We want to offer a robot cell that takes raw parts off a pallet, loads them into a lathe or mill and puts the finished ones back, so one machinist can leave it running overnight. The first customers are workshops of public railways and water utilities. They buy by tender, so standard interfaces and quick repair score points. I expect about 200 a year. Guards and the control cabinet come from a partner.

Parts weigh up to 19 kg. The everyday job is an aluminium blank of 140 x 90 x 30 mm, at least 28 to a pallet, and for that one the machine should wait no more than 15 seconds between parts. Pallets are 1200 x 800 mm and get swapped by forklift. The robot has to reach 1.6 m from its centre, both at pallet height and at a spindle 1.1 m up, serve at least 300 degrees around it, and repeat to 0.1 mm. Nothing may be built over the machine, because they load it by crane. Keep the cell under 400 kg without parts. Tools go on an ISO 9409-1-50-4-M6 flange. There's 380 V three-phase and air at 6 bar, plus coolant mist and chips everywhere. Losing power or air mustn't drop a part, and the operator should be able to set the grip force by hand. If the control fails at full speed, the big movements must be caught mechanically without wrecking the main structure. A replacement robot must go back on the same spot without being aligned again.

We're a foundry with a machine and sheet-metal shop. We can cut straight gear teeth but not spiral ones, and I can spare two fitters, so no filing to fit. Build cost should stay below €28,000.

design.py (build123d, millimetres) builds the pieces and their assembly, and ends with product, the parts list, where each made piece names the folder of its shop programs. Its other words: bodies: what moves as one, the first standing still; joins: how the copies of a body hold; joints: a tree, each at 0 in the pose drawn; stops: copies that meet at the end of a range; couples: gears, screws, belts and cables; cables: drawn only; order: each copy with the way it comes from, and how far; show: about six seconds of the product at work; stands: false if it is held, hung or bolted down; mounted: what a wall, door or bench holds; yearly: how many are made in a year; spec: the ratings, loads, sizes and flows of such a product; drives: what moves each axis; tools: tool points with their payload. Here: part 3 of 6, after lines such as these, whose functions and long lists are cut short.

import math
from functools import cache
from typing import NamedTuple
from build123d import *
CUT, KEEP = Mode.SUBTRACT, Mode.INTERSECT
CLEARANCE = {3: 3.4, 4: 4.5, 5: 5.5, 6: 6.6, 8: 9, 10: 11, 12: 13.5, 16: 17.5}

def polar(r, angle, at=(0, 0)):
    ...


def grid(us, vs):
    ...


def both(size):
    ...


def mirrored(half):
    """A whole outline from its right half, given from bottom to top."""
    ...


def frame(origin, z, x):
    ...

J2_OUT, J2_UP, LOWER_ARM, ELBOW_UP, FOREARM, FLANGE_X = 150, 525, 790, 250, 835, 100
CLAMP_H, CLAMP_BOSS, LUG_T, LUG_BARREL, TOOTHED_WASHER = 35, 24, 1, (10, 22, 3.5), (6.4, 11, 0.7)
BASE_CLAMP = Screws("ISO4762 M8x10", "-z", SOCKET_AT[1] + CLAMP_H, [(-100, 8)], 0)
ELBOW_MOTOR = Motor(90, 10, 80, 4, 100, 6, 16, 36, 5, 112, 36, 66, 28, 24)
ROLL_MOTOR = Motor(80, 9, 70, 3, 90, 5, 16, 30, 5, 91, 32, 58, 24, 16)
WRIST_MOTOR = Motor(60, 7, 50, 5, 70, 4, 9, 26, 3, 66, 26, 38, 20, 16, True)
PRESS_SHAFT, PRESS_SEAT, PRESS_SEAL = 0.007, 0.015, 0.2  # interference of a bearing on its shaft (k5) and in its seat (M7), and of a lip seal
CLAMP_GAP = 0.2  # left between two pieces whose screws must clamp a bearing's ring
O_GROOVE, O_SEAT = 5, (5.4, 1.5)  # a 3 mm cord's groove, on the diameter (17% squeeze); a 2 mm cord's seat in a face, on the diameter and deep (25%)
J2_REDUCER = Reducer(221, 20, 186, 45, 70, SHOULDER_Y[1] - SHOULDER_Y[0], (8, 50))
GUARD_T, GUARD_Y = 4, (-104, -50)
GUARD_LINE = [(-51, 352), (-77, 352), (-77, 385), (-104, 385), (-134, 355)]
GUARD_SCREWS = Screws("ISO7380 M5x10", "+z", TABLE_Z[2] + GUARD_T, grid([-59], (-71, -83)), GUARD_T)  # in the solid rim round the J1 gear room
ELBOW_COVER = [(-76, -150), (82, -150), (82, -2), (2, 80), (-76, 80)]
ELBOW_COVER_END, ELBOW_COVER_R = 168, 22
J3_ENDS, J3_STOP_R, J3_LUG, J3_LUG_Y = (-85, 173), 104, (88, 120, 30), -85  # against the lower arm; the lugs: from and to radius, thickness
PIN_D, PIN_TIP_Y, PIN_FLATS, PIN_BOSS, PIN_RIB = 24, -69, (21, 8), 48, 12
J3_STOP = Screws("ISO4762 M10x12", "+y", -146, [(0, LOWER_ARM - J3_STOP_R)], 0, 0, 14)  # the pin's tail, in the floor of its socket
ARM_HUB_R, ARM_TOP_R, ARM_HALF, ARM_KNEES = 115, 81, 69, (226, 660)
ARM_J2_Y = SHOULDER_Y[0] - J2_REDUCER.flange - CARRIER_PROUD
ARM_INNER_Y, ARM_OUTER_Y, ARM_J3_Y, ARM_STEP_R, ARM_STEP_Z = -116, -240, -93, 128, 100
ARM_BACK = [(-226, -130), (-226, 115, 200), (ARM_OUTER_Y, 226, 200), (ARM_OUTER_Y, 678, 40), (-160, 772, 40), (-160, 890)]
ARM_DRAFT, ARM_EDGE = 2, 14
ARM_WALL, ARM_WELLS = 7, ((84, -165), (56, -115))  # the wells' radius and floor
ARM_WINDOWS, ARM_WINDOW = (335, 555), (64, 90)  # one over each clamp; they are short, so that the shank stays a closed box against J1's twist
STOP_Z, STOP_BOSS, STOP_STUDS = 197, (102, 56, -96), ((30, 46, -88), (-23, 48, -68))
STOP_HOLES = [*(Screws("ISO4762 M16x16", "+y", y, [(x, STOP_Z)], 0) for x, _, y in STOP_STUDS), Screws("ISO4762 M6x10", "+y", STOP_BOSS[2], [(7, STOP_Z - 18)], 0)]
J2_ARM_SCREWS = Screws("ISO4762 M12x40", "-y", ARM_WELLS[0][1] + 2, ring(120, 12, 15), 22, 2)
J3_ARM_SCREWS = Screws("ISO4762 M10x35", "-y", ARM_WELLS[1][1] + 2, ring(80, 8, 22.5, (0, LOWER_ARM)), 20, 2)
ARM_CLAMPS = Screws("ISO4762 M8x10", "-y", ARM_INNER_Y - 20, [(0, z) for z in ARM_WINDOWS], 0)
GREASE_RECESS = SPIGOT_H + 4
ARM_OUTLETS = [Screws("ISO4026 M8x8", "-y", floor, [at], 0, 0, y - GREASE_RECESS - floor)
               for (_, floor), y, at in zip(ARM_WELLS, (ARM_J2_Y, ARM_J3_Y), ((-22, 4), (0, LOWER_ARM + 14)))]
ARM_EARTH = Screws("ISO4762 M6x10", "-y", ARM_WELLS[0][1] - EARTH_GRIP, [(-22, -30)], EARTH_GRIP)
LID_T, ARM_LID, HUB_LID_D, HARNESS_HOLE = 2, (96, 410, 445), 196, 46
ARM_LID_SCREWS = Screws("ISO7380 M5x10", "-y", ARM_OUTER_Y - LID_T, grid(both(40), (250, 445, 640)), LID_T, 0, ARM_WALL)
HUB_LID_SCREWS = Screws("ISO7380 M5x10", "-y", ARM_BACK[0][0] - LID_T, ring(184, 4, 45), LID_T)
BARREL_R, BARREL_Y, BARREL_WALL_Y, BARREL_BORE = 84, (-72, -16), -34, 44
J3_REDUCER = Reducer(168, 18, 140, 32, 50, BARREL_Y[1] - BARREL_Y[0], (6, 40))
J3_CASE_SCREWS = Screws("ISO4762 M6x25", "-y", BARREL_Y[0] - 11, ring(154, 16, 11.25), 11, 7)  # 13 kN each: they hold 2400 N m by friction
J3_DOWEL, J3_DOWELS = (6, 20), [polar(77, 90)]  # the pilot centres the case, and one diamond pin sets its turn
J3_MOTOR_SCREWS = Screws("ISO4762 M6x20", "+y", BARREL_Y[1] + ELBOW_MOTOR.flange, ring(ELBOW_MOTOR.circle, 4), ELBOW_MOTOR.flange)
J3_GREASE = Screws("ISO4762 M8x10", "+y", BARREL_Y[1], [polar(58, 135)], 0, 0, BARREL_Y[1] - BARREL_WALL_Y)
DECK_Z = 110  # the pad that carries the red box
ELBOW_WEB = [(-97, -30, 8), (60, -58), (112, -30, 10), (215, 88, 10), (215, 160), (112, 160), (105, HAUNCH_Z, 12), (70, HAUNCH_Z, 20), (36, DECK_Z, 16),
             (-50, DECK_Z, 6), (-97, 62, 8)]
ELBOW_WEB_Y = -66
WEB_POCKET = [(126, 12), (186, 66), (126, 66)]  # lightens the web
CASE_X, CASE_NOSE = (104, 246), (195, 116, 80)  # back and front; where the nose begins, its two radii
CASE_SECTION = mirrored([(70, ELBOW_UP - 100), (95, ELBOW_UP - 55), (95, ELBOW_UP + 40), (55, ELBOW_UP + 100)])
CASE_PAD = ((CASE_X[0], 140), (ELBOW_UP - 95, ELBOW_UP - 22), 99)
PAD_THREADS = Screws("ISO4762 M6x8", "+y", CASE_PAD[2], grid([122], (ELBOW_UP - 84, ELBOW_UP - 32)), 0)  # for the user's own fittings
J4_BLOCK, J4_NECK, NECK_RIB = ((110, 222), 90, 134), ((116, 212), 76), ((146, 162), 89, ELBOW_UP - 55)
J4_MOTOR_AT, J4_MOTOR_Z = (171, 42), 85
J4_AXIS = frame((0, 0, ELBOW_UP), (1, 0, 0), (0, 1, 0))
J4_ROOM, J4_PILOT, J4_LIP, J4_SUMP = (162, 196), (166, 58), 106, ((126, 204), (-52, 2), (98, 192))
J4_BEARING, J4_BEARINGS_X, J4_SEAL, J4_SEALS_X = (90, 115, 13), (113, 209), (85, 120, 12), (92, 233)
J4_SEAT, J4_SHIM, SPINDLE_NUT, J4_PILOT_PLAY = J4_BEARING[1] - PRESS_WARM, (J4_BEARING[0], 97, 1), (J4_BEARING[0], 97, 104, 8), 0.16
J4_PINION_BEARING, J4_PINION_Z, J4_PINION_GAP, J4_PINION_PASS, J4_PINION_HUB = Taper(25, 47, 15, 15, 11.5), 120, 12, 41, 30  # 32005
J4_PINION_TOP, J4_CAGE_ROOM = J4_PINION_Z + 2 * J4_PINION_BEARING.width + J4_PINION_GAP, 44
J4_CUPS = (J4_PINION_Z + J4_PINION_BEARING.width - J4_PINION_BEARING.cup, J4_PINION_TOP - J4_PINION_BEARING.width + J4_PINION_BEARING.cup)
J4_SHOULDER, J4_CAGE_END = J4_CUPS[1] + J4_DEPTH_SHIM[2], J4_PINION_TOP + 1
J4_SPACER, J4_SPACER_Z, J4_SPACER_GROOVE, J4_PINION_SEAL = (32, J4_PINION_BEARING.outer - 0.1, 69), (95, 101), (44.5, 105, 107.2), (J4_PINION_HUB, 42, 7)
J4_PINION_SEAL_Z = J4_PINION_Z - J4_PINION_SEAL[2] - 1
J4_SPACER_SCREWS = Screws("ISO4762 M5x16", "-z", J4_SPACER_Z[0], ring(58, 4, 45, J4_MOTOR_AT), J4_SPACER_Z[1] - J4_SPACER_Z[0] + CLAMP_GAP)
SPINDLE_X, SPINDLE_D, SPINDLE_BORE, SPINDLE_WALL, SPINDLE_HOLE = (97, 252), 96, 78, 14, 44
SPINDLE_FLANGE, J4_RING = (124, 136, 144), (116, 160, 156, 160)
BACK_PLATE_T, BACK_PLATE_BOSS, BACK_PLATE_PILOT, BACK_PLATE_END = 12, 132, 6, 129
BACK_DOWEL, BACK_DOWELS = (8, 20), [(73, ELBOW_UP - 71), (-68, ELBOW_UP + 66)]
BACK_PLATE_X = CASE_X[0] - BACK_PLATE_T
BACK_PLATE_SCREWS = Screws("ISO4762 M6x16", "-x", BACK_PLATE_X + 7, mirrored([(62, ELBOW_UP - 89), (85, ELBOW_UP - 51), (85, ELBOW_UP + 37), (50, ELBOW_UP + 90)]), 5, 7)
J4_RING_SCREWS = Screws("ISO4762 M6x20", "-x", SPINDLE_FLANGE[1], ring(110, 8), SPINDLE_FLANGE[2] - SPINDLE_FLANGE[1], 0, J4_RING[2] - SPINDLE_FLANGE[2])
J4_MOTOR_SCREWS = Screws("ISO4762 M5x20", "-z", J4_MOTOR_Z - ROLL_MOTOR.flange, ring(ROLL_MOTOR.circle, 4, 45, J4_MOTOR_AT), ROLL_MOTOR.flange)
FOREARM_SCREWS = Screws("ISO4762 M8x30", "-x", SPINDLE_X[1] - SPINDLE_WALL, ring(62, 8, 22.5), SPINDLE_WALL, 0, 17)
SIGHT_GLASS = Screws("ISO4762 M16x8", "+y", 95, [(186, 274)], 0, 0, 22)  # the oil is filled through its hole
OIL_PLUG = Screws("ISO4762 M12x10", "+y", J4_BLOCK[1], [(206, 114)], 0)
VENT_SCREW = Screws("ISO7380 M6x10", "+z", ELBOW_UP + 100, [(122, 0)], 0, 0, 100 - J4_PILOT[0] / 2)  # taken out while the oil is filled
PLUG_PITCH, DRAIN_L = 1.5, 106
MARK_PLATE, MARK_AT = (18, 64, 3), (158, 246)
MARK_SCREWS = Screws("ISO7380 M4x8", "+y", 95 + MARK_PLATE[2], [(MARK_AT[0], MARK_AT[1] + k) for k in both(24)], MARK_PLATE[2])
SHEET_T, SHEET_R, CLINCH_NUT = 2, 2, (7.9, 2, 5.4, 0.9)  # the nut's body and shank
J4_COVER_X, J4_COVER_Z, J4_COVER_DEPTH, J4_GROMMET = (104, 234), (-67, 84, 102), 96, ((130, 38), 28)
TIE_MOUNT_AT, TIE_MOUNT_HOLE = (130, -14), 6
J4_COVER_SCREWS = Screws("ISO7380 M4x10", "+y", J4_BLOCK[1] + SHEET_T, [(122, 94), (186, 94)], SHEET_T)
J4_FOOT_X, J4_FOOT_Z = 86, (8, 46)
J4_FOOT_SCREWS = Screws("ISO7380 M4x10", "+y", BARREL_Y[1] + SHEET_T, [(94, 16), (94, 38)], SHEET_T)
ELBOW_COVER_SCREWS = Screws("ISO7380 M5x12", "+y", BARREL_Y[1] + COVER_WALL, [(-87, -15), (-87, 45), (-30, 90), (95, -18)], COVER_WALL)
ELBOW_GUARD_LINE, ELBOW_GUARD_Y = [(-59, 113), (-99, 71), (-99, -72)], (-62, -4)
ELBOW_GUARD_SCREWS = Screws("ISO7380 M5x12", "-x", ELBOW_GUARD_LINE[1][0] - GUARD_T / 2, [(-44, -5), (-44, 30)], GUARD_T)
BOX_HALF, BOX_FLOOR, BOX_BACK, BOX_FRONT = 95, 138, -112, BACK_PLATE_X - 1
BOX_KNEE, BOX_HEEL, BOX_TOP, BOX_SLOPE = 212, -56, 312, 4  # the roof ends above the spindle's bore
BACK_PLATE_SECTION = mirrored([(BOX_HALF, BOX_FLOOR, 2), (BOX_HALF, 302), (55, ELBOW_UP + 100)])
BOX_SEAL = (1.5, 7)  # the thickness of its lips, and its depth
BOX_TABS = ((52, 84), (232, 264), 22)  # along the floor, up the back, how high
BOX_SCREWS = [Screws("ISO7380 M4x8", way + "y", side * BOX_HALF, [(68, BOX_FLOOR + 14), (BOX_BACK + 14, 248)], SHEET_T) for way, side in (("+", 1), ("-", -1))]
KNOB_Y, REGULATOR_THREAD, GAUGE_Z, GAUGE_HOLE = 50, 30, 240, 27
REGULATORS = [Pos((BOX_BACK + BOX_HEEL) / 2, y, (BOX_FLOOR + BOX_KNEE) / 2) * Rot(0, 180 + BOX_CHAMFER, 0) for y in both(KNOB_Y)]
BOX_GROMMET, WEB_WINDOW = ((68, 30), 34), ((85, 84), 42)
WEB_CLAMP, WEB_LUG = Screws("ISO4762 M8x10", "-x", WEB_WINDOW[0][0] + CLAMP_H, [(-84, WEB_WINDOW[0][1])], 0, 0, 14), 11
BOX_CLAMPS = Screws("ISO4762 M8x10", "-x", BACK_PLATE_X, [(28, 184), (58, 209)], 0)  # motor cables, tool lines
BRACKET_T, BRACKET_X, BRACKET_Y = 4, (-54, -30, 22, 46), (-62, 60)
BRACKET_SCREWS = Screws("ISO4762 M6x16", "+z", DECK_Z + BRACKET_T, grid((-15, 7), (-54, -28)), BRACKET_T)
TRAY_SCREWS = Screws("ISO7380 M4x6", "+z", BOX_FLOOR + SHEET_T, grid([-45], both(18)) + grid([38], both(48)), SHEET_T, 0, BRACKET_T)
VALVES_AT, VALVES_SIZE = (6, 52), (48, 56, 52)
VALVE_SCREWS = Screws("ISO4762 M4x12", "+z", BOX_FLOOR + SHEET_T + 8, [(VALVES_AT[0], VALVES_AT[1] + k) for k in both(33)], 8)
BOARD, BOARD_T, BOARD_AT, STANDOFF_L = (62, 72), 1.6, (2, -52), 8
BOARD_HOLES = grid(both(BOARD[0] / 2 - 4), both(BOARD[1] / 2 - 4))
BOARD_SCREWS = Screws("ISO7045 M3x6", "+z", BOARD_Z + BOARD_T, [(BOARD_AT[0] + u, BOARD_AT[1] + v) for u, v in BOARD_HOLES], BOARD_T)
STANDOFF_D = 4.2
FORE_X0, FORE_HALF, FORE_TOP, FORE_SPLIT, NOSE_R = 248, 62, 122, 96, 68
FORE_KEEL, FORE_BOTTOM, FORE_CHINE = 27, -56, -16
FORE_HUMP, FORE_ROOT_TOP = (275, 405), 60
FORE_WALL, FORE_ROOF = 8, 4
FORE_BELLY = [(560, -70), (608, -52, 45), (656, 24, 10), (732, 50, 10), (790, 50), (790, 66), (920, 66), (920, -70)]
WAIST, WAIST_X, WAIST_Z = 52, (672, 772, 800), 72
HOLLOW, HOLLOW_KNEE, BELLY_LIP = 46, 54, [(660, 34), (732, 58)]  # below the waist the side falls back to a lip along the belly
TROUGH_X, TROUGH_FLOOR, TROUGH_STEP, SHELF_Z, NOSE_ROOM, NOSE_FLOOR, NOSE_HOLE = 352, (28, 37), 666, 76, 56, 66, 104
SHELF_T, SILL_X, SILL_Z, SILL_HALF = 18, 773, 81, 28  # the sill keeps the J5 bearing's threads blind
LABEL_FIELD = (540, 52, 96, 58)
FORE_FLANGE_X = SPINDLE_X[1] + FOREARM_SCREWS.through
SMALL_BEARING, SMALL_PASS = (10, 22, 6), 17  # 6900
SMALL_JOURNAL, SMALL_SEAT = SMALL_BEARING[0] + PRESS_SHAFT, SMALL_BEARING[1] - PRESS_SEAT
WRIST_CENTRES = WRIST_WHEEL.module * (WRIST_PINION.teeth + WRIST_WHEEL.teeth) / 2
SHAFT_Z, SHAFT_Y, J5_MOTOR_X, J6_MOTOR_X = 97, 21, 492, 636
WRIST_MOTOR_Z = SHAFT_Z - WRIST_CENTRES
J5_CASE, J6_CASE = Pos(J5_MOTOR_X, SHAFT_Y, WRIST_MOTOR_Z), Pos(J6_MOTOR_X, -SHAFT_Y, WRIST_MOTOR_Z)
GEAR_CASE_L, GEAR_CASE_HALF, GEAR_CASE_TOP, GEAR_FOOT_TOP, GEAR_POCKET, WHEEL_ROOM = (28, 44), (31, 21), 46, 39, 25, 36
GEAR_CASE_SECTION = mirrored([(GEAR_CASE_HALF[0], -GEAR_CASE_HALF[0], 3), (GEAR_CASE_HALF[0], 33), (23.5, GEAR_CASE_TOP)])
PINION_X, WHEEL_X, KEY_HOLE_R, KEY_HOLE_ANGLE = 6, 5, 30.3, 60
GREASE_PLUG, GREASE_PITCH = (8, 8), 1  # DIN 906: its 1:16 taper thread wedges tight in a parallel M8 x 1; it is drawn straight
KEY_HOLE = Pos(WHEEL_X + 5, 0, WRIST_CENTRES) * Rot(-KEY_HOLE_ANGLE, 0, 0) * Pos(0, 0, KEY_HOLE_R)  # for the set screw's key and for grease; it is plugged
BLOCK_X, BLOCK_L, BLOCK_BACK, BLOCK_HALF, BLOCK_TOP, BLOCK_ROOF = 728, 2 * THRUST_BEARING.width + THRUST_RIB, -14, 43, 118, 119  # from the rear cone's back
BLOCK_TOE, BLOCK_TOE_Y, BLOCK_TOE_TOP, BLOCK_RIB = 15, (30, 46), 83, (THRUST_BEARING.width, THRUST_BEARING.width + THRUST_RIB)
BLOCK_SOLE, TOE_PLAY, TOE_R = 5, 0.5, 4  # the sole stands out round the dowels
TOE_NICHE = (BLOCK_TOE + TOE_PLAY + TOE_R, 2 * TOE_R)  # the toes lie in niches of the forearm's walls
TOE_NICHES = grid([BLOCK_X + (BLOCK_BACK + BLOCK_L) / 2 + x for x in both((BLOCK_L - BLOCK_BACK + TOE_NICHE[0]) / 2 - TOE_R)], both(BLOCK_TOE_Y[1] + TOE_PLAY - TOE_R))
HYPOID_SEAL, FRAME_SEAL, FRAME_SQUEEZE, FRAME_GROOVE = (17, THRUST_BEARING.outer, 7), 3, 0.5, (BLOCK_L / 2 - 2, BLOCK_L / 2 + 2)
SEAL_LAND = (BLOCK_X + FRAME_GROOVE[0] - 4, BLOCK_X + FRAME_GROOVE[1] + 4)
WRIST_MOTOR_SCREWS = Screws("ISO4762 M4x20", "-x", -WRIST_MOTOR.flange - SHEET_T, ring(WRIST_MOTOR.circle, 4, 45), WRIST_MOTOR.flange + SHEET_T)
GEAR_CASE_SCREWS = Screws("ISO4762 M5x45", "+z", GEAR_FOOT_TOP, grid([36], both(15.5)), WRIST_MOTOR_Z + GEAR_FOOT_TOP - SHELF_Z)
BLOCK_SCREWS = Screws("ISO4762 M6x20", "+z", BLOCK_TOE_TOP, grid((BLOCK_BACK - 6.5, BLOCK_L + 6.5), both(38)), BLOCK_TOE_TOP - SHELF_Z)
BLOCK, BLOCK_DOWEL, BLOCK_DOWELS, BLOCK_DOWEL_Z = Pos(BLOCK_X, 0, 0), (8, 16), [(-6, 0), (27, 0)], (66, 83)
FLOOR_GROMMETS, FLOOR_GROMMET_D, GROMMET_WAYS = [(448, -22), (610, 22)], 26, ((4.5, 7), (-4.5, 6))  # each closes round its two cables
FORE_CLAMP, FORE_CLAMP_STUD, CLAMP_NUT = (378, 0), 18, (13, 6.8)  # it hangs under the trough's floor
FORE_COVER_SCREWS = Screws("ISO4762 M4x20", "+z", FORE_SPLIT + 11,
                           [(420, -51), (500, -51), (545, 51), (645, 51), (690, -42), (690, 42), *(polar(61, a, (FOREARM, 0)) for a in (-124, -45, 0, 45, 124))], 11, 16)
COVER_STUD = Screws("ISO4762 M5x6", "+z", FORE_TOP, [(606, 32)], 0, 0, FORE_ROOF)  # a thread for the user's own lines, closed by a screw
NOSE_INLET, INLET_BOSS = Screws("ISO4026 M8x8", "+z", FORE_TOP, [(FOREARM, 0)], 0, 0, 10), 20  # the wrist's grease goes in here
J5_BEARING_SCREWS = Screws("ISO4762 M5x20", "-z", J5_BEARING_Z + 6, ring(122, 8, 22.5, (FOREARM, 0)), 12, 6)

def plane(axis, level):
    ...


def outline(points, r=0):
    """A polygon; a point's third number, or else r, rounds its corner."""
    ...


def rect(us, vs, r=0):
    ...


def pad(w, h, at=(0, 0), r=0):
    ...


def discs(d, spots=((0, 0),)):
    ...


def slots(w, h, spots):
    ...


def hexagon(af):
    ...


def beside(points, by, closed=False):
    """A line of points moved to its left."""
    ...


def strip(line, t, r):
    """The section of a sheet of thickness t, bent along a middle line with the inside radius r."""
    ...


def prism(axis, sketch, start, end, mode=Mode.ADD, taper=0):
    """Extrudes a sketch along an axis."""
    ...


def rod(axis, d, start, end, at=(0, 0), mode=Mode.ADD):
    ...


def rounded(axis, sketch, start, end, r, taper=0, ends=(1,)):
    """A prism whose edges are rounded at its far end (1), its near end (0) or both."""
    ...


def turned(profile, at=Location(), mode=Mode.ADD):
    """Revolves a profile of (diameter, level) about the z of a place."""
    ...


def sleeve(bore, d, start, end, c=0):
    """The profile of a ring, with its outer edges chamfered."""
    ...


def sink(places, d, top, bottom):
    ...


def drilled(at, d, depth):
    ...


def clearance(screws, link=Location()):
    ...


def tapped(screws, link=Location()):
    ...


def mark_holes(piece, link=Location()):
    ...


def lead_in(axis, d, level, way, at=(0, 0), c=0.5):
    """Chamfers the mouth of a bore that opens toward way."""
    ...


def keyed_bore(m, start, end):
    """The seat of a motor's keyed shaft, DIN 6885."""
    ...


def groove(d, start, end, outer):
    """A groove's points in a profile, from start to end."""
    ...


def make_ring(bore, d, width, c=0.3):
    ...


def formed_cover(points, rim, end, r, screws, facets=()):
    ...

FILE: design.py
def make_elbow_cover():
    with BuildPart() as p:
        formed_cover(ELBOW_COVER, BARREL_Y[1], ELBOW_COVER_END, ELBOW_COVER_R, ELBOW_COVER_SCREWS)
    return p.part


def make_cable_guard():
    with BuildPart() as p:
        prism("y", strip(GUARD_LINE, GUARD_T, GUARD_T), *GUARD_Y)
        clearance(GUARD_SCREWS)
    return p.part


# ================================================================ lower arm
def arm_outline(inset=0):
    """Two hubs, each joined by tangents to the straight shank."""
    def tangent(knee, centre, r):
        reach = math.hypot(half, knee - centre)
        return polar(r, math.degrees(math.atan2(knee - centre, half) - math.copysign(math.acos(r / reach), knee - centre)), (0, centre))
    half, big, small = ARM_HALF - inset, ARM_HUB_R - inset, ARM_TOP_R - inset
    a, b = tangent(ARM_KNEES[0], 0, big), tangent(ARM_KNEES[1], LOWER_ARM, small)
    with BuildSketch() as s:
        with BuildLine():
            for way in both(1):
                FilletPolyline(*[(way * x, z) for x, z in (a, (half, ARM_KNEES[0]), (half, ARM_KNEES[1]), b)], radius=150)
            ThreePointArc(a, (0, -big), (-a[0], a[1]))
            ThreePointArc(b, (0, LOWER_ARM + small), (-b[0], b[1]))
        make_face()
    return s.sketch


@cache
def arm_skin(stock=0):
    parting = ARM_J2_Y
    with BuildPart() as outer:
        prism("y", arm_outline(), parting, ARM_OUTER_Y - 5, taper=ARM_DRAFT)
        prism("x", outline([*ARM_BACK, (0, ARM_BACK[-1][1]), (0, ARM_BACK[0][1])]), *both(2 * ARM_HUB_R), KEEP)
        fillet([e for e in outer.edges() if e.bounding_box().max.Y < parting - 1 and not (e.geom_type == GeomType.LINE and abs((e % 0).X) > 0.999)], ARM_EDGE)
    with BuildPart() as p:
        add(rounded("y", arm_outline(), parting, ARM_INNER_Y, ARM_EDGE - 4, ARM_DRAFT))
        turned([(0, 0), (2 * ARM_STEP_R - 8, 0), (2 * ARM_STEP_R, 30), (0, 30)], frame((0, parting, 0), (0, 1, 0), (1, 0, 0)), CUT)
        prism("y", rect(both(2 * ARM_HUB_R), (-2 * ARM_HUB_R, ARM_STEP_Z)), parting, ARM_INNER_Y + 1, CUT, -3)
        add(outer.part)
        if stock:
            prism("y", discs(2 * ARM_HUB_R - 2), parting, parting + stock, taper=10)
        prism("y", discs(2 * ARM_TOP_R - 22, [(0, LOWER_ARM)]), ARM_INNER_Y - 2, ARM_J3_Y + stock, taper=8)
        add(rounded("y", slots(*STOP_BOSS[:2], [(1, STOP_Z)]), ARM_INNER_Y - 1, STOP_BOSS[2], 5, 4))
        fillet(p.edges(Select.NEW).filter_by_position(Axis.Y, ARM_INNER_Y - 0.1, ARM_INNER_Y + 0.1), 4)
        for x, d, y in STOP_STUDS:
            add(rounded("y", discs(d, [(x, STOP_Z)]), ARM_INNER_Y, y, 3, 3))
    return p.part


@cache
def arm_room(prints=0):
    """The core: the hollow shank, a well at each hub and two windows."""
    w = ARM_WALL
    side = [(ARM_WELLS[0][1] - 2, 40), (ARM_J2_Y - w - 4, 135), (ARM_INNER_Y - w, 160), (ARM_INNER_Y - w, 760), (-160 + w, 760), (ARM_OUTER_Y + w, 674),
            (ARM_OUTER_Y + w, 226), (ARM_BACK[0][0] + w, 115), (ARM_BACK[0][0] + w, 40)]
    with BuildPart() as p:
        prism("y", arm_outline(w + 3), ARM_INNER_Y, ARM_OUTER_Y)
        prism("x", outline(side, 8), *both(ARM_HUB_R), KEEP)
        prism("y", rect(both(ARM_HUB_R), (0, 110)) - rect(both(50), (0, 110)), ARM_INNER_Y, ARM_OUTER_Y, CUT)
        for (r, floor), z in zip(ARM_WELLS, (0, LOWER_ARM)):
            prism("y", discs(2 * r, [(0, z)]), floor, ARM_OUTER_Y - 1 - prints)
        prism("y", slots(*ARM_WINDOW, [(0, z) for z in ARM_WINDOWS]), ARM_OUTER_Y + w + 1, ARM_OUTER_Y - 1 - prints)
        prism("y", discs(CLAMP_BOSS, ARM_CLAMPS.spots), ARM_CLAMPS.level, ARM_INNER_Y, CUT, -2)
        deep = ARM_INNER_Y - J3_STOP.level
        turned([(0, -J3_STOP.through), (PIN_D, -J3_STOP.through), (PIN_BOSS, -2), (PIN_BOSS + 2, deep), (0, deep)], J3_STOP.places()[0], CUT)
        prism("y", pad(2 * ARM_HUB_R, PIN_RIB, J3_STOP.spots[0]), J3_STOP.level, ARM_INNER_Y, CUT, -2)
    return p.part


def make_lower_arm():
    with BuildPart() as p:
        add(arm_skin())
        add(arm_room(), mode=CUT)
        for r, y, z in ((J2_REDUCER, ARM_J2_Y, 0), (J3_REDUCER, ARM_J3_Y, LOWER_ARM)):
            rod("y", r.spigot, y, y - GREASE_RECESS, (0, z), CUT)
            rod("y", r.spigot + O_SEAT[0], y, y - O_SEAT[1], (0, z), CUT)
            lead_in("y", r.spigot, y - O_SEAT[1], 1, (0, z), 0.3)
        rod("y", PIN_D, ARM_INNER_Y, J3_STOP.level, J3_STOP.spots[0], CUT)
        lead_in("y", PIN_D, ARM_INNER_Y, 1, J3_STOP.spots[0], 1)
        clearance(J2_ARM_SCREWS)
        clearance(J3_ARM_SCREWS)
        for screws in (ARM_LID_SCREWS, HUB_LID_SCREWS, ARM_CLAMPS, ARM_EARTH, J3_STOP, *STOP_HOLES, *ARM_OUTLETS):
            tapped(screws)
        mark_holes("Lower arm")
    return p.part


def make_arm_lid():
    with BuildPart() as p:
        prism("y", pad(*ARM_LID[:2], (0, ARM_LID[2]), 12), ARM_OUTER_Y, ARM_OUTER_Y - LID_T)
        clearance(ARM_LID_SCREWS)
    return p.part


def make_hub_lid():
    with BuildPart() as p:
        prism("y", discs(HUB_LID_D) - discs(HARNESS_HOLE), ARM_BACK[0][0], ARM_BACK[0][0] - LID_T)
        clearance(HUB_LID_SCREWS)
    return p.part

# ================================================================ elbow
def elbow_casting(stock=0):
    seat, face = BARREL_Y
    back, front = CASE_X
    nose, wide, narrow = CASE_NOSE
    with BuildPart() as p:
        prism("x", outline(CASE_SECTION, 12), back - stock, front)
        turned([(0, 0), (2 * wide + 40, 0), (2 * wide + 40, nose - 20), (2 * wide, nose), (2 * narrow, front, 8), (0, front)], J4_AXIS, KEEP)
        prism("x", rect((80, CASE_PAD[2]), CASE_PAD[1], 3), back + 4, CASE_PAD[0][1])
        rod("y", 2 * BARREL_R, seat - stock, face + stock)
        add(rounded("y", outline(ELBOW_WEB), face, ELBOW_WEB_Y, 3))
        add(rounded("z", rect(J4_BLOCK[0], (face - 20, J4_BLOCK[1]), 8), J4_MOTOR_Z, J4_BLOCK[2], 6))
        if stock:
            prism("z", pad(ROLL_MOTOR.side + 6, ROLL_MOTOR.side + 6, J4_MOTOR_AT, 8), J4_MOTOR_Z - stock, J4_MOTOR_Z)
        prism("z", rect(J4_NECK[0], (ELBOW_WEB_Y + 4, J4_NECK[1]), 16), J4_BLOCK[2] - 1, ELBOW_UP - 60)
        prism("z", rect(NECK_RIB[0], (J4_NECK[1] - 10, NECK_RIB[1]), 5), J4_BLOCK[2] - 8, NECK_RIB[2])
        for end, way in zip(J3_ENDS, both(1)):  # the lugs that the J3 stop pin meets, and that of the harness's clamp
            face_of_lug = -way * PIN_D / 2
            prism("y", Rot(0, 0, -90 - end - way) * rect(J3_LUG[:2], sorted((face_of_lug, face_of_lug - way * J3_LUG[2])), 3), ELBOW_WEB_Y + 3, J3_LUG_Y)
        (y, z), = WEB_CLAMP.spots
        prism("x", rect((y - WEB_LUG, ELBOW_WEB_Y + 4), (z - WEB_LUG, z + WEB_LUG), 4), WEB_CLAMP.level, WEB_CLAMP.level + WEB_CLAMP.through)
        # the rooms of the J3 reducer and the J4 gears
        rod("y", J3_REDUCER.pilot - 2 * stock, seat - stock, seat + J3_REDUCER.pilot_l + 1, mode=CUT)
        rod("y", J3_REDUCER.pilot - 7, seat, BARREL_WALL_Y, mode=CUT)
        rod("y", BARREL_BORE, seat, face + stock, mode=CUT)
        turned([(0, back - stock), (J4_ROOM[0], back - stock), (J4_ROOM[0], J4_ROOM[1], 8), (J4_LIP, J4_ROOM[1]), (J4_LIP, J4_BEARINGS_X[1] + 2),
                (J4_BEARING[1] - 6, J4_BEARINGS_X[1] + 2), (J4_BEARING[1] - 6, front), (0, front)], J4_AXIS, CUT)
        rod("z", J4_PINION_PASS, J4_MOTOR_Z - stock, ELBOW_UP - 50, J4_MOTOR_AT, CUT)
        prism("z", rect(*J4_SUMP[:2], 10), *J4_SUMP[2], CUT)
        prism("y", outline(WEB_POCKET, 10), ELBOW_WEB_Y, face - 12, CUT)
        rod("y", WEB_WINDOW[1], ELBOW_WEB_Y, face, WEB_WINDOW[0], CUT)
    return p.part


def make_elbow_housing():
    seat, face = BARREL_Y
    on_axis = (0, ELBOW_UP)
    with BuildPart() as p:
        add(elbow_casting())
        rod("y", ELBOW_MOTOR.pilot, face, face - ELBOW_MOTOR.pilot_h - 1, mode=CUT)
        rod("x", J4_PILOT[0], CASE_X[0], CASE_X[0] + J4_PILOT[1], on_axis, CUT)
        rod("x", J4_PILOT[0] + O_SEAT[0], CASE_X[0], CASE_X[0] + O_SEAT[1], on_axis, CUT)
        rod("x", J4_SEAT, J4_BEARINGS_X[1], CASE_X[1], on_axis, CUT)
        rod("x", J4_SEAL[1], J4_SEALS_X[1], CASE_X[1], on_axis, CUT)
        rod("z", ROLL_MOTOR.pilot, J4_MOTOR_Z, J4_SPACER_Z[1] + CLAMP_GAP, J4_MOTOR_AT, CUT)
        rod("z", J4_PINION_BEARING.outer, J4_MOTOR_Z, J4_SHOULDER, J4_MOTOR_AT, CUT)
        rod("z", J4_CAGE_ROOM, J4_SHOULDER, J4_CAGE_END, J4_MOTOR_AT, CUT)
        prism("y", discs(J3_DOWEL[0], J3_DOWELS), seat, seat + J3_DOWEL[1] / 2, CUT)
        prism("x", discs(BACK_DOWEL[0], BACK_DOWELS), CASE_X[0], CASE_X[0] + BACK_DOWEL[1] / 2, CUT)
        lead_in("x", J4_SEAL[1], CASE_X[1], 1, on_axis)
        lead_in("x", J4_SEAT, J4_SEALS_X[1], 1, on_axis)
        lead_in("z", J4_PINION_BEARING.outer, J4_SPACER_Z[1] + CLAMP_GAP, -1, J4_MOTOR_AT)
        lead_in("y", J3_REDUCER.pilot, seat, -1)
        lead_in("y", ELBOW_MOTOR.pilot, face, 1)
        lead_in("x", J4_PILOT[0], CASE_X[0] + O_SEAT[1], -1, on_axis, 0.3)
        lead_in("z", ROLL_MOTOR.pilot, J4_MOTOR_Z, -1, J4_MOTOR_AT)
        for screws in (J3_CASE_SCREWS, J3_MOTOR_SCREWS, J3_GREASE, BACK_PLATE_SCREWS, J4_MOTOR_SCREWS, J4_COVER_SCREWS, J4_FOOT_SCREWS, ELBOW_COVER_SCREWS,
                       ELBOW_GUARD_SCREWS, BRACKET_SCREWS, MARK_SCREWS, SIGHT_GLASS, OIL_PLUG, VENT_SCREW, J4_SPACER_SCREWS, WEB_CLAMP, PAD_THREADS):
            tapped(screws)
        mark_holes("Elbow housing")
        drilled(OIL_PLUG.places()[0], OIL_PLUG.d - PLUG_PITCH, DRAIN_L)  # the drain runs into the sump
    return p.part


def make_back_plate():
    on_axis, seal_end = (0, ELBOW_UP), J4_SEALS_X[0] + J4_SEAL[2]
    with BuildPart() as p:
        prism("x", outline(BACK_PLATE_SECTION, 12), BACK_PLATE_X, CASE_X[0])
        rod("x", J4_PILOT[0] - J4_PILOT_PLAY, CASE_X[0], CASE_X[0] + BACK_PLATE_PILOT, on_axis)
        rod("x", BACK_PLATE_BOSS, CASE_X[0], BACK_PLATE_END, on_axis)
        for d, x in ((J4_SEAL[1], seal_end), (J4_SEAT, J4_BEARINGS_X[0] + J4_BEARING[2]), (J4_LIP, BACK_PLATE_END)):
            rod("x", d, BACK_PLATE_X, x, on_axis, CUT)
        lead_in("x", J4_SEAL[1], BACK_PLATE_X, -1, on_axis)
        lead_in("x", J4_SEAT, seal_end, -1, on_axis)
        prism("x", discs(BACK_DOWEL[0], BACK_DOWELS), BACK_PLATE_X, CASE_X[0], CUT)
        clearance(BACK_PLATE_SCREWS)
        tapped(BOX_CLAMPS)
    return p.part


SPINDLE_NUTS_X = (J4_BEARINGS_X[0], J4_BEARINGS_X[1] + J4_BEARING[2])  # where they bear
SPINDLE_THREAD_L = SPINDLE_NUT[3] + 0.5


def spindle_profile():
    """At each end: the seal's track, the nut's thread and the bearing's seat."""
    (a, b), journal, track, (d, f0, f1) = SPINDLE_X, J4_BEARING[0], J4_SEAL[0], SPINDLE_FLANGE
    rear, front = J4_BEARINGS_X[0] + J4_BEARING[2] + J4_SHIM[2], J4_BEARINGS_X[1] - J4_SHIM[2]
    start, end = SPINDLE_NUTS_X[0] - SPINDLE_THREAD_L, SPINDLE_NUTS_X[1] + SPINDLE_THREAD_L
    return [(SPINDLE_BORE, a), (track - 2, a), (track, a + 1), (track, start), (journal - 2, start), (journal, start + 1), (journal, rear), (SPINDLE_D, rear),
            (SPINDLE_D, f0), (d, f0), (d, f1), (SPINDLE_D, f1), (SPINDLE_D, front), (journal, front), (journal, end - 1), (journal - 2, end), (track, end),
            (track, b - 1), (track - 2, b), (SPINDLE_HOLE + 2, b), (SPINDLE_HOLE, b - 1), (SPINDLE_HOLE, b - SPINDLE_WALL), (SPINDLE_BORE, b - SPINDLE_WALL)]


ALONG_X = frame((0, 0, 0), (1, 0, 0), (0, 1, 0))


def make_j4_spindle():
    with BuildPart() as p:
        turned(spindle_profile(), ALONG_X)
        for x in J4_BEARINGS_X:
            turned(sleeve(SPINDLE_BORE + 2, J4_BEARING[0] + PRESS_SHAFT, x, x + J4_BEARING[2]), ALONG_X)
        clearance(J4_RING_SCREWS)
        clearance(FOREARM_SCREWS)
    return p.part


def make_j4_ring_gear():
    inner, outer, web, face = J4_RING
    with BuildPart() as p:
        turned([(SPINDLE_D, SPINDLE_FLANGE[2]), (outer, SPINDLE_FLANGE[2]), (outer, face), (inner + 4, face), (inner, web), (SPINDLE_D, web)], ALONG_X)
        tapped(J4_RING_SCREWS)
    return p.part


def make_j4_pinion():
    journal, seat, top, head = J4_PINION_BEARING.bore, J4_PINION_Z - J4_MOTOR_Z, J4_PINION_TOP - J4_MOTOR_Z + 9, 2 * (J4_MOTOR_AT[0] - J4_RING[3]) - 0.4
    with BuildPart() as p:
        turned([(0, 11), (J4_PINION_HUB - 2, 11), (J4_PINION_HUB, 13), (J4_PINION_HUB, seat), (journal, seat), (journal, top), (18, top + 4), (18, 92), (head, 94),
                (head - 3, 123), (0, 123)])
        keyed_bore(ROLL_MOTOR, 0, ROLL_MOTOR.shaft_l + 3)
    return p.part


def spacer_profile():
    (bore, d, flange), (low, high), nose, seal = J4_SPACER, J4_SPACER_Z, J4_CUPS[0], J4_PINION_SEAL[1]
    return [(bore, low), (flange, low), (flange, high), (d, high), *groove(*J4_SPACER_GROOVE, d), (d, nose - 0.3), (d - 0.6, nose),
            (J4_CAGE_ROOM, nose), (J4_CAGE_ROOM, J4_PINION_Z), (seal, J4_PINION_Z - 1), (seal, J4_PINION_SEAL_Z), (bore, J4_PINION_SEAL_Z)]


J4_PINION_AXIS = Pos(*J4_MOTOR_AT, 0)


def make_bearing_spacer():
    with BuildPart() as p:
        turned(spacer_profile())
        clearance(J4_SPACER_SCREWS, J4_PINION_AXIS.inverse())
    return p.part


def make_threaded_plug(screws, af, high, window=0):
    with BuildPart() as p:
        rod("z", screws.d, -screws.length, 0)
        prism("z", hexagon(af), 0, high)
        turned(sleeve(0, af * 1.12, -screws.length - 2, high, 1.2), mode=KEEP)
        if window:
            rod("z", window, high - 1, high, mode=CUT)
    return p.part


def make_mark_plate():
    with BuildPart() as p:
        prism("y", pad(*MARK_PLATE[:2], MARK_AT, 6), MARK_SCREWS.level, MARK_SCREWS.level - MARK_PLATE[2])
        clearance(MARK_SCREWS)
    return p.part


def wing(axis, root, turn, tip, span):
    """A sheet flange: the middle line runs from root, round a bend at turn, to tip."""
    prism(axis, strip([root, turn, tip], SHEET_T, SHEET_R), *span)


def make_j4_cover():
    (x0, x1), (z0, z1, top), t = J4_COVER_X, J4_COVER_Z, SHEET_T
    y, end, bend = J4_BLOCK[1] + t / 2, J4_BLOCK[1] + t - J4_COVER_DEPTH, t + SHEET_R
    with BuildPart() as p:
        prism("y", rect((x0 + bend, x1 - bend), (z0 + bend, z1)), y - t / 2, y + t / 2)
        prism("y", rect((x0 + 8, x1 - 36), (z1, top)), y - t / 2, y + t / 2)
        wing("z", (x0 + 10, y), (x0 + t / 2, y), (x0 + t / 2, end), (z0 + bend + 2, z1))
        wing("z", (x0 + t / 2, end + 1), (x0 + t / 2, BARREL_Y[1] + t / 2), (J4_FOOT_X, BARREL_Y[1] + t / 2), J4_FOOT_Z)
        wing("z", (x1 - 10, y), (x1 - t / 2, y), (x1 - t / 2, end), (z0 + bend + 2, z1))
        wing("x", (y, z0 + 10), (y, z0 + t / 2), (end, z0 + t / 2), (x0 + bend, x1 - bend))
        rod("y", J4_GROMMET[1], y - t, y + t, J4_GROMMET[0], CUT)
        rod("y", TIE_MOUNT_HOLE, y - t, y + t, TIE_MOUNT_AT, CUT)
        clearance(J4_COVER_SCREWS)
        clearance(J4_FOOT_SCREWS)
    return p.part


def make_elbow_guard():
    with BuildPart() as p:
        prism("y", strip(ELBOW_GUARD_LINE, GUARD_T, GUARD_T), *ELBOW_GUARD_Y)
        clearance(ELBOW_GUARD_SCREWS)
    return p.part


# ================================================================ red box
def make_box_bracket():
    a, b, c, d = BRACKET_X
    low, high = DECK_Z + BRACKET_T / 2, BOX_FLOOR - BRACKET_T / 2
    with BuildPart() as p:
        prism("y", strip([(a, high), (b, high), (b, low), (c, low), (c, high), (d, high)], BRACKET_T, BRACKET_T), *BRACKET_Y)
        clearance(BRACKET_SCREWS)
        tapped(TRAY_SCREWS)
    return p.part


CLINCH_NUTS = [at * Pos(0, 0, -s.grip - SHEET_T) * Rot(180, 0, 0) for s in (VALVE_SCREWS, *BOX_SCREWS) for at in s.places()]


def make_box_tray():
    t, (floor_span, back_span, high) = SHEET_T, BOX_TABS
    side, bend = BOX_HALF - t, t + SHEET_R
    line = beside([(BOX_BACK, BOX_TOP - t - 1), (BOX_BACK, BOX_KNEE), (BOX_HEEL, BOX_FLOOR), (BOX_FRONT, BOX_FLOOR)], t / 2)
    with BuildPart() as p:
        prism("y", strip(line, t, SHEET_R), *both(side - 0.3))
        for way in both(1):
            edge, root = way * (side - t / 2), way * (side - bend - 3)
            notch = sorted((way * (side - bend - 2), way * BOX_HALF))
            prism("z", rect((floor_span[0] - 3, BOX_FRONT), notch), BOX_FLOOR, BOX_FLOOR + t, CUT)
            prism("x", rect(notch, (back_span[0] - 2, back_span[1] + 3)), BOX_BACK, BOX_BACK + t, CUT)
            wing("x", (root, BOX_FLOOR + t / 2), (edge, BOX_FLOOR + t / 2), (edge, BOX_FLOOR + high), floor_span)
            wing("z", (BOX_BACK + t / 2, root), (BOX_BACK + t / 2, edge), (BOX_BACK + high, edge), back_span)
        sink(REGULATORS, REGULATOR_THREAD + 0.5, 1, -t - 1)
        for y in both(KNOB_Y):
            prism("x", pad(GAUGE_HOLE, GAUGE_HOLE, (y, GAUGE_Z)), BOX_BACK, BOX_BACK + t, CUT)
        rod("z", BOX_GROMMET[1], BOX_FLOOR, BOX_FLOOR + t, BOX_GROMMET[0], CUT)
        prism("z", discs(STANDOFF_D, BOARD_SCREWS.spots), BOX_FLOOR, BOX_FLOOR + t, CUT)
        clearance(TRAY_SCREWS)
        sink(CLINCH_NUTS, CLINCH_NUT[2], 0, -t)
    return p.part


BOX_ROOF, BOX_ROOF_L = Pos(BOX_BACK, 0, BOX_TOP) * Rot(0, BOX_SLOPE, 0), (BOX_FRONT - BOX_BACK) / math.cos(math.radians(BOX_SLOPE))


def hood_shell(lip=0):
    """The hood's roof and sides, thicker by a lip on both faces."""
    edge = BOX_HALF - SHEET_T / 2
    section = BOX_ROOF * (plane("x", -40) * strip(mirrored([(edge, -220), (edge, -SHEET_T / 2)]), SHEET_T + 2 * lip, SHEET_R - lip))
    extrude(section, BOX_ROOF_L + 80, dir=Plane(BOX_ROOF).x_dir)


def make_box_hood():
    with BuildPart() as p:
        hood_shell()
        top = [BOX_ROOF * Pos(x, 0, z) for x, z in ((BOX_ROOF_L, -6), (BOX_ROOF_L, 1), (0, 1), (0, -6))]
        prism("y", outline([(BOX_BACK, BOX_KNEE, 3), (BOX_HEEL, BOX_FLOOR, 3), (BOX_FRONT - 1, BOX_FLOOR, 3), *((q.position.X, q.position.Z) for q in top)]),
              *both(BOX_HALF), KEEP)
        for screws in BOX_SCREWS:
            clearance(screws)
    return p.part


def make_box_seal():
    """It grips the hood's front edge and bears on the back plate."""
    lip, depth = BOX_SEAL
    with BuildPart() as p:
        hood_shell(lip)
        prism("y", rect((BACK_PLATE_X - depth, BACK_PLATE_X), (BOX_FLOOR, BOX_TOP)), *both(2 * BOX_HALF), KEEP)
        add(make_box_hood(), mode=CUT)
    return p.part


def make_regulator():
    with BuildPart() as p:
        prism("z", pad(40, 40, r=4), -SHEET_T, -SHEET_T - 50)
        turned([(0, -SHEET_T), (REGULATOR_THREAD, -SHEET_T), (REGULATOR_THREAD, 8), (25, 8), (25, 12), (28, 13), (27, 52, 3), (0, 52)])  # threaded neck and locking knob
    return p.part


def make_pressure_switch():
    with BuildPart() as p:
        prism("z", pad(30, 30, r=2), 0, 5)
        prism("z", pad(22, 13, (0, -3)), 4.5, 5, CUT)
        prism("z", pad(GAUGE_HOLE - 0.2, GAUGE_HOLE - 0.2, r=1), 0, -24)
        prism("y", outline(mirrored([(GAUGE_HOLE / 2 - 0.2, -SHEET_T - 6), (GAUGE_HOLE / 2 + 0.6, -SHEET_T)])), *both(5))  # catches
    return p.part


def make_valve_block():
    w, l, h = VALVES_SIZE
    floor = BOX_FLOOR + SHEET_T
    with BuildPart() as p:
        prism("z", pad(w, l + 20, VALVES_AT, 2), floor, floor + VALVE_SCREWS.grip)
        prism("z", pad(w, l, VALVES_AT, 2), floor, floor + 22)
        for k in (-1, 0, 1):
            prism("z", pad(w - 2, 15, (VALVES_AT[0], VALVES_AT[1] + 18 * k), 1), floor + 22, floor + h)
        clearance(VALVE_SCREWS)
    return p.part


def make_standoff():
    return make_ring(3, STANDOFF_D, STANDOFF_L, 0)


def make_valve_board():
    with BuildPart() as p:
        prism("z", pad(*BOARD, r=2), 0, BOARD_T)
        prism("z", discs(3.2, BOARD_HOLES), 0, BOARD_T, CUT)
    return p.part


# ================================================================ forearm
def forearm_section(rise, wall=0, roof=0):
    """A section of the forearm: nearly round at the root (rise 0), tall and square-shouldered over the motors (rise 1)."""
    mix = lambda a, b: a + (b - a) * rise
    top, half, lean = mix(FORE_ROOT_TOP, FORE_TOP) - roof, FORE_HALF - wall, 0.4 * wall
    return outline(mirrored([(FORE_KEEL - lean, FORE_BOTTOM + wall, 34 - wall), (half, FORE_CHINE + lean, 34 - wall),
                             (half, top - mix(42, 11) + lean, mix(34, 13) - wall), (mix(FORE_KEEL, 50) - lean, top, mix(34, 13) - wall)]))


def forearm_hull(start, end, wall=0, roof=0):
    a, b = FORE_HUMP
    with BuildPart() as p:
        loft([plane("x", a + (b - a) * k / 6) * forearm_section((1 - math.cos(math.pi * k / 6)) / 2, wall, roof) for k in range(7)])
        prism("x", forearm_section(0, wall, roof), start, a)
        prism("x", forearm_section(1, wall, roof), b, end)
    return p.part


def waist_outline(way, half):
    step, ramp, end = WAIST_X
    return outline([(step - 3, way * (FORE_HALF + 4)), (step, way * half, 3), (ramp, way * half, 20), (end, way * (FORE_HALF + 4))])


def waist_hollow(way):
    ramp, out = WAIST_X[1], way * (FORE_HALF + 4)
    with BuildPart() as p:
        prism("z", waist_outline(way, HOLLOW), 0, WAIST_Z)
        prism("x", outline([(way * HOLLOW, 0), (way * HOLLOW, HOLLOW_KNEE), (way * WAIST, WAIST_Z), (out, WAIST_Z), (out, 0)]), 0, FOREARM, KEEP)
        prism("y", outline([*BELLY_LIP, (ramp - 10, WAIST_Z), (BELLY_LIP[0][0], WAIST_Z)]), *both(2 * FORE_HALF), KEEP)
    return p.part


@cache
def forearm_skin(stock=0):
    with BuildPart() as p:
        add(forearm_hull(FORE_X0, FOREARM))
        add(rounded("z", discs(2 * NOSE_R, [(FOREARM, 0)]), NOSE_FLOOR, FORE_TOP, 12))
        prism("y", outline(FORE_BELLY), *both(2 * FORE_HALF), CUT)
        rod("z", 2 * NOSE_R + 4, FORE_BOTTOM, NOSE_FLOOR, (FOREARM, 0), CUT)
        for way in both(1):
            prism("z", waist_outline(way, WAIST), WAIST_Z, FORE_TOP, CUT)
            add(waist_hollow(way), mode=CUT)
            prism("y", pad(*LABEL_FIELD[2:], LABEL_FIELD[:2], 8), way * FORE_HALF, way * (FORE_HALF - 1.5), CUT)
        if stock:
            rod("z", 2 * NOSE_R, NOSE_FLOOR - stock, NOSE_FLOOR, (FOREARM, 0))
    return p.part


def trough_outline():
    """The room of the wrist drives, seen along J5."""
    half, slim = FORE_HALF - FORE_WALL, WAIST - FORE_WALL
    with BuildSketch() as s:
        add(outline([(x, y, *r) for y, x, *r in mirrored([(40, TROUGH_X, 6), (half, TROUGH_X + 36, 6), (half, TROUGH_STEP, 1), (slim, TROUGH_STEP), (slim, FOREARM)])]))
        add(discs(2 * NOSE_ROOM, [(FOREARM, 0)]))
        add(discs(15, FORE_COVER_SCREWS.spots[:6]), mode=CUT)
        offset(amount=-4.5)
        offset(amount=4.5)
    return s.sketch


def shelf_outline():
    """The machined floor of that room: all but the sill behind the ring gears."""
    with BuildSketch() as s:
        add(trough_outline())
        add(rect((SILL_X, FOREARM), both(SILL_HALF)) - discs(2 * NOSE_ROOM, [(FOREARM, 0)]), mode=CUT)
        offset(amount=-4.4)
        offset(amount=4.4)
    return s.sketch


def forearm_casting(stock=0):
    under, floor = TROUGH_FLOOR
    rib = J5_MOTOR_X + GEAR_CASE_L[0] + 2
    with BuildPart() as passage:
        add(forearm_hull(FORE_FLANGE_X, FOREARM - NOSE_R - 6, FORE_WALL, FORE_WALL))
        prism("y", outline([(0, -70), (FOREARM, -70), (FOREARM, SHELF_Z - SHELF_T), (TROUGH_STEP + 26, SHELF_Z - SHELF_T, 6), (TROUGH_STEP + 10, under, 6),
                            (TROUGH_X - 8, under, 6), (TROUGH_X - 16, 70), (0, 70)]), *both(FORE_HALF), KEEP)
        for way in both(1):
            prism("z", rect((TROUGH_STEP - 2, FOREARM), sorted((way * (HOLLOW - FORE_WALL), way * FORE_HALF))), 0, SHELF_Z, CUT)
    with BuildPart() as p:
        add(forearm_skin(stock))
        split(bisect_by=plane("z", FORE_SPLIT + stock), keep=Keep.BOTTOM)
        add(passage.part, mode=CUT)
        rod("x", SPINDLE_HOLE, FORE_X0, FORE_FLANGE_X, mode=CUT)
        prism("z", trough_outline(), SILL_Z, FORE_TOP, CUT)
        prism("z", shelf_outline(), SHELF_Z + stock, FORE_TOP, CUT)
        prism("z", trough_outline() & (rect((0, TROUGH_STEP), both(FORE_HALF)) - rect((rib, rib + 15), (0, FORE_HALF))), floor, FORE_TOP, CUT)
        rod("z", NOSE_HOLE - 2 * stock, NOSE_FLOOR - stock, FORE_TOP, (FOREARM, 0), CUT)
        prism("z", discs(FLOOR_GROMMET_D, FLOOR_GROMMETS), under, floor, CUT)
        if stock:  # on the lands of the bulkhead's seal
            prism("z", rect(SEAL_LAND, both(WAIST - 1)) - rect(SEAL_LAND, both(WAIST - FORE_WALL - stock)), SHELF_Z, FORE_SPLIT + stock)
    return p.part


def make_forearm():
    with BuildPart() as p:
        add(forearm_casting())
        rod("x", J4_SEAL[0], FORE_X0, SPINDLE_X[1], mode=CUT)
        lead_in("x", J4_SEAL[0], FORE_X0, -1)
        rod("z", CLEARANCE[BASE_CLAMP.d], *TROUGH_FLOOR, FORE_CLAMP, CUT)
        prism("z", slots(*TOE_NICHE, TOE_NICHES), SHELF_Z, FORE_SPLIT, CUT)
        mark_holes("Forearm")
        for screws in (FOREARM_SCREWS, FORE_COVER_SCREWS, J5_BEARING_SCREWS):
            tapped(screws)
        for screws, at in ((GEAR_CASE_SCREWS, J5_CASE), (GEAR_CASE_SCREWS, J6_CASE), (BLOCK_SCREWS, BLOCK)):
            tapped(screws, at)
        prism("z", BLOCK * discs(BLOCK_DOWEL[0], BLOCK_DOWELS), SHELF_Z, BLOCK_DOWEL_Z[0], CUT)
    return p.part


def cover_room(stock=0):
    with BuildPart() as p:
        add(forearm_hull(FORE_FLANGE_X, FOREARM, 5, FORE_ROOF))
        add(rounded("z", discs(2 * NOSE_ROOM + 2, [(FOREARM, 0)]), SHELF_Z, FORE_TOP - FORE_ROOF, 6))
        prism("z", trough_outline(), SHELF_Z, FORE_TOP, KEEP)
        prism("z", discs(INLET_BOSS, NOSE_INLET.spots), FORE_TOP - NOSE_INLET.through, FORE_TOP, CUT)
        if stock:  # on the lands of the bulkhead's seal
            prism("x", rect(both(WAIST), (SHELF_Z, FORE_TOP)) - rect(both(WAIST - FORE_WALL - stock), (SHELF_Z, FORE_TOP)), *SEAL_LAND, CUT)
    return p.part


def cover_casting(stock=0):
    with BuildPart() as p:
        add(forearm_skin())
        split(bisect_by=plane("z", FORE_SPLIT), keep=Keep.TOP)
        if stock:
            extrude(p.faces().sort_by(Axis.Z)[0], stock)
        add(cover_room(stock), mode=CUT)
    return p.part


def block_pocket():
    """In the cover's roof, over the pinion block."""
    return BLOCK * rect((BLOCK_BACK - 4, BLOCK_L + 4), both(WAIST - FORE_WALL), 4.5)


def make_forearm_cover():
    with BuildPart() as p:
        add(cover_casting())
        prism("z", block_pocket(), FORE_SPLIT, BLOCK_ROOF, CUT)
        clearance(FORE_COVER_SCREWS)
        tapped(NOSE_INLET)
        tapped(COVER_STUD)
    return p.part


GEAR_CASE_SEAT = GEAR_CASE_L[1] - SMALL_BEARING[2]

def make_gear_case():
    (rear, whole), slim = GEAR_CASE_L, GEAR_CASE_HALF[1]
    with BuildPart() as p:
        prism("x", outline(GEAR_CASE_SECTION), 0, rear)
        prism("x", rect(both(slim), (SHELF_Z - WRIST_MOTOR_Z, GEAR_FOOT_TOP)), rear, whole)
        rod("x", WRIST_MOTOR.pilot, 0, GEAR_POCKET, mode=CUT)
        rod("x", WHEEL_ROOM, 0, GEAR_POCKET, (0, WRIST_CENTRES), CUT)
        rod("x", SMALL_PASS, 0, whole, (0, WRIST_CENTRES), CUT)
        rod("x", SMALL_SEAT, GEAR_CASE_SEAT, whole, (0, WRIST_CENTRES), CUT)
        lead_in("x", SMALL_SEAT, whole, 1, (0, WRIST_CENTRES), 0.3)
        tapped(WRIST_MOTOR_SCREWS)
        clearance(GEAR_CASE_SCREWS)
        sink([KEY_HOLE], GREASE_PLUG[0], 1, WHEEL_ROOM / 2 - KEY_HOLE_R - 1)
    return p.part


def make_gear_case_lid():
    """It closes the wheel's room behind, clamped under the motor's flange."""
    with BuildPart() as p:
        prism("x", outline(GEAR_CASE_SECTION) - discs(WRIST_MOTOR.pilot + 0.4), -SHEET_T, 0)
        clearance(WRIST_MOTOR_SCREWS)
    return p.part


BLOCK_SEATS = [(y, SHAFT_Z) for y in both(SHAFT_Y)]


def bulkhead(out):
    """The room's section at the pinion block, grown by out."""
    return rect(both(WAIST - FORE_WALL + out), (SHELF_Z - out, BLOCK_ROOF + out))


def make_bulkhead_seal():
    middle = sum(FRAME_GROOVE) / 2
    with BuildPart() as p:
        prism("x", bulkhead(FRAME_SQUEEZE) - bulkhead(FRAME_SQUEEZE - FRAME_SEAL), middle - FRAME_SEAL / 2, middle + FRAME_SEAL / 2)
    return p.part


def block_outline():
    """Seen from above, with a toe at each corner."""
    back, front, (inner, outer) = BLOCK_BACK - BLOCK_TOE, BLOCK_L + BLOCK_TOE, BLOCK_TOE_Y
    side = [(inner, BLOCK_BACK - BLOCK_SOLE, 8), (inner, back, 0), (outer, back, TOE_R), (outer, front, TOE_R), (inner, front, 0), (inner, BLOCK_L + BLOCK_SOLE, 8)]
    return outline([(x, y, r) for y, x, r in mirrored(side)]) - slots(BLOCK_L - BLOCK_BACK, 2 * (outer - BLOCK_HALF), grid([(BLOCK_BACK + BLOCK_L) / 2], both(outer)))
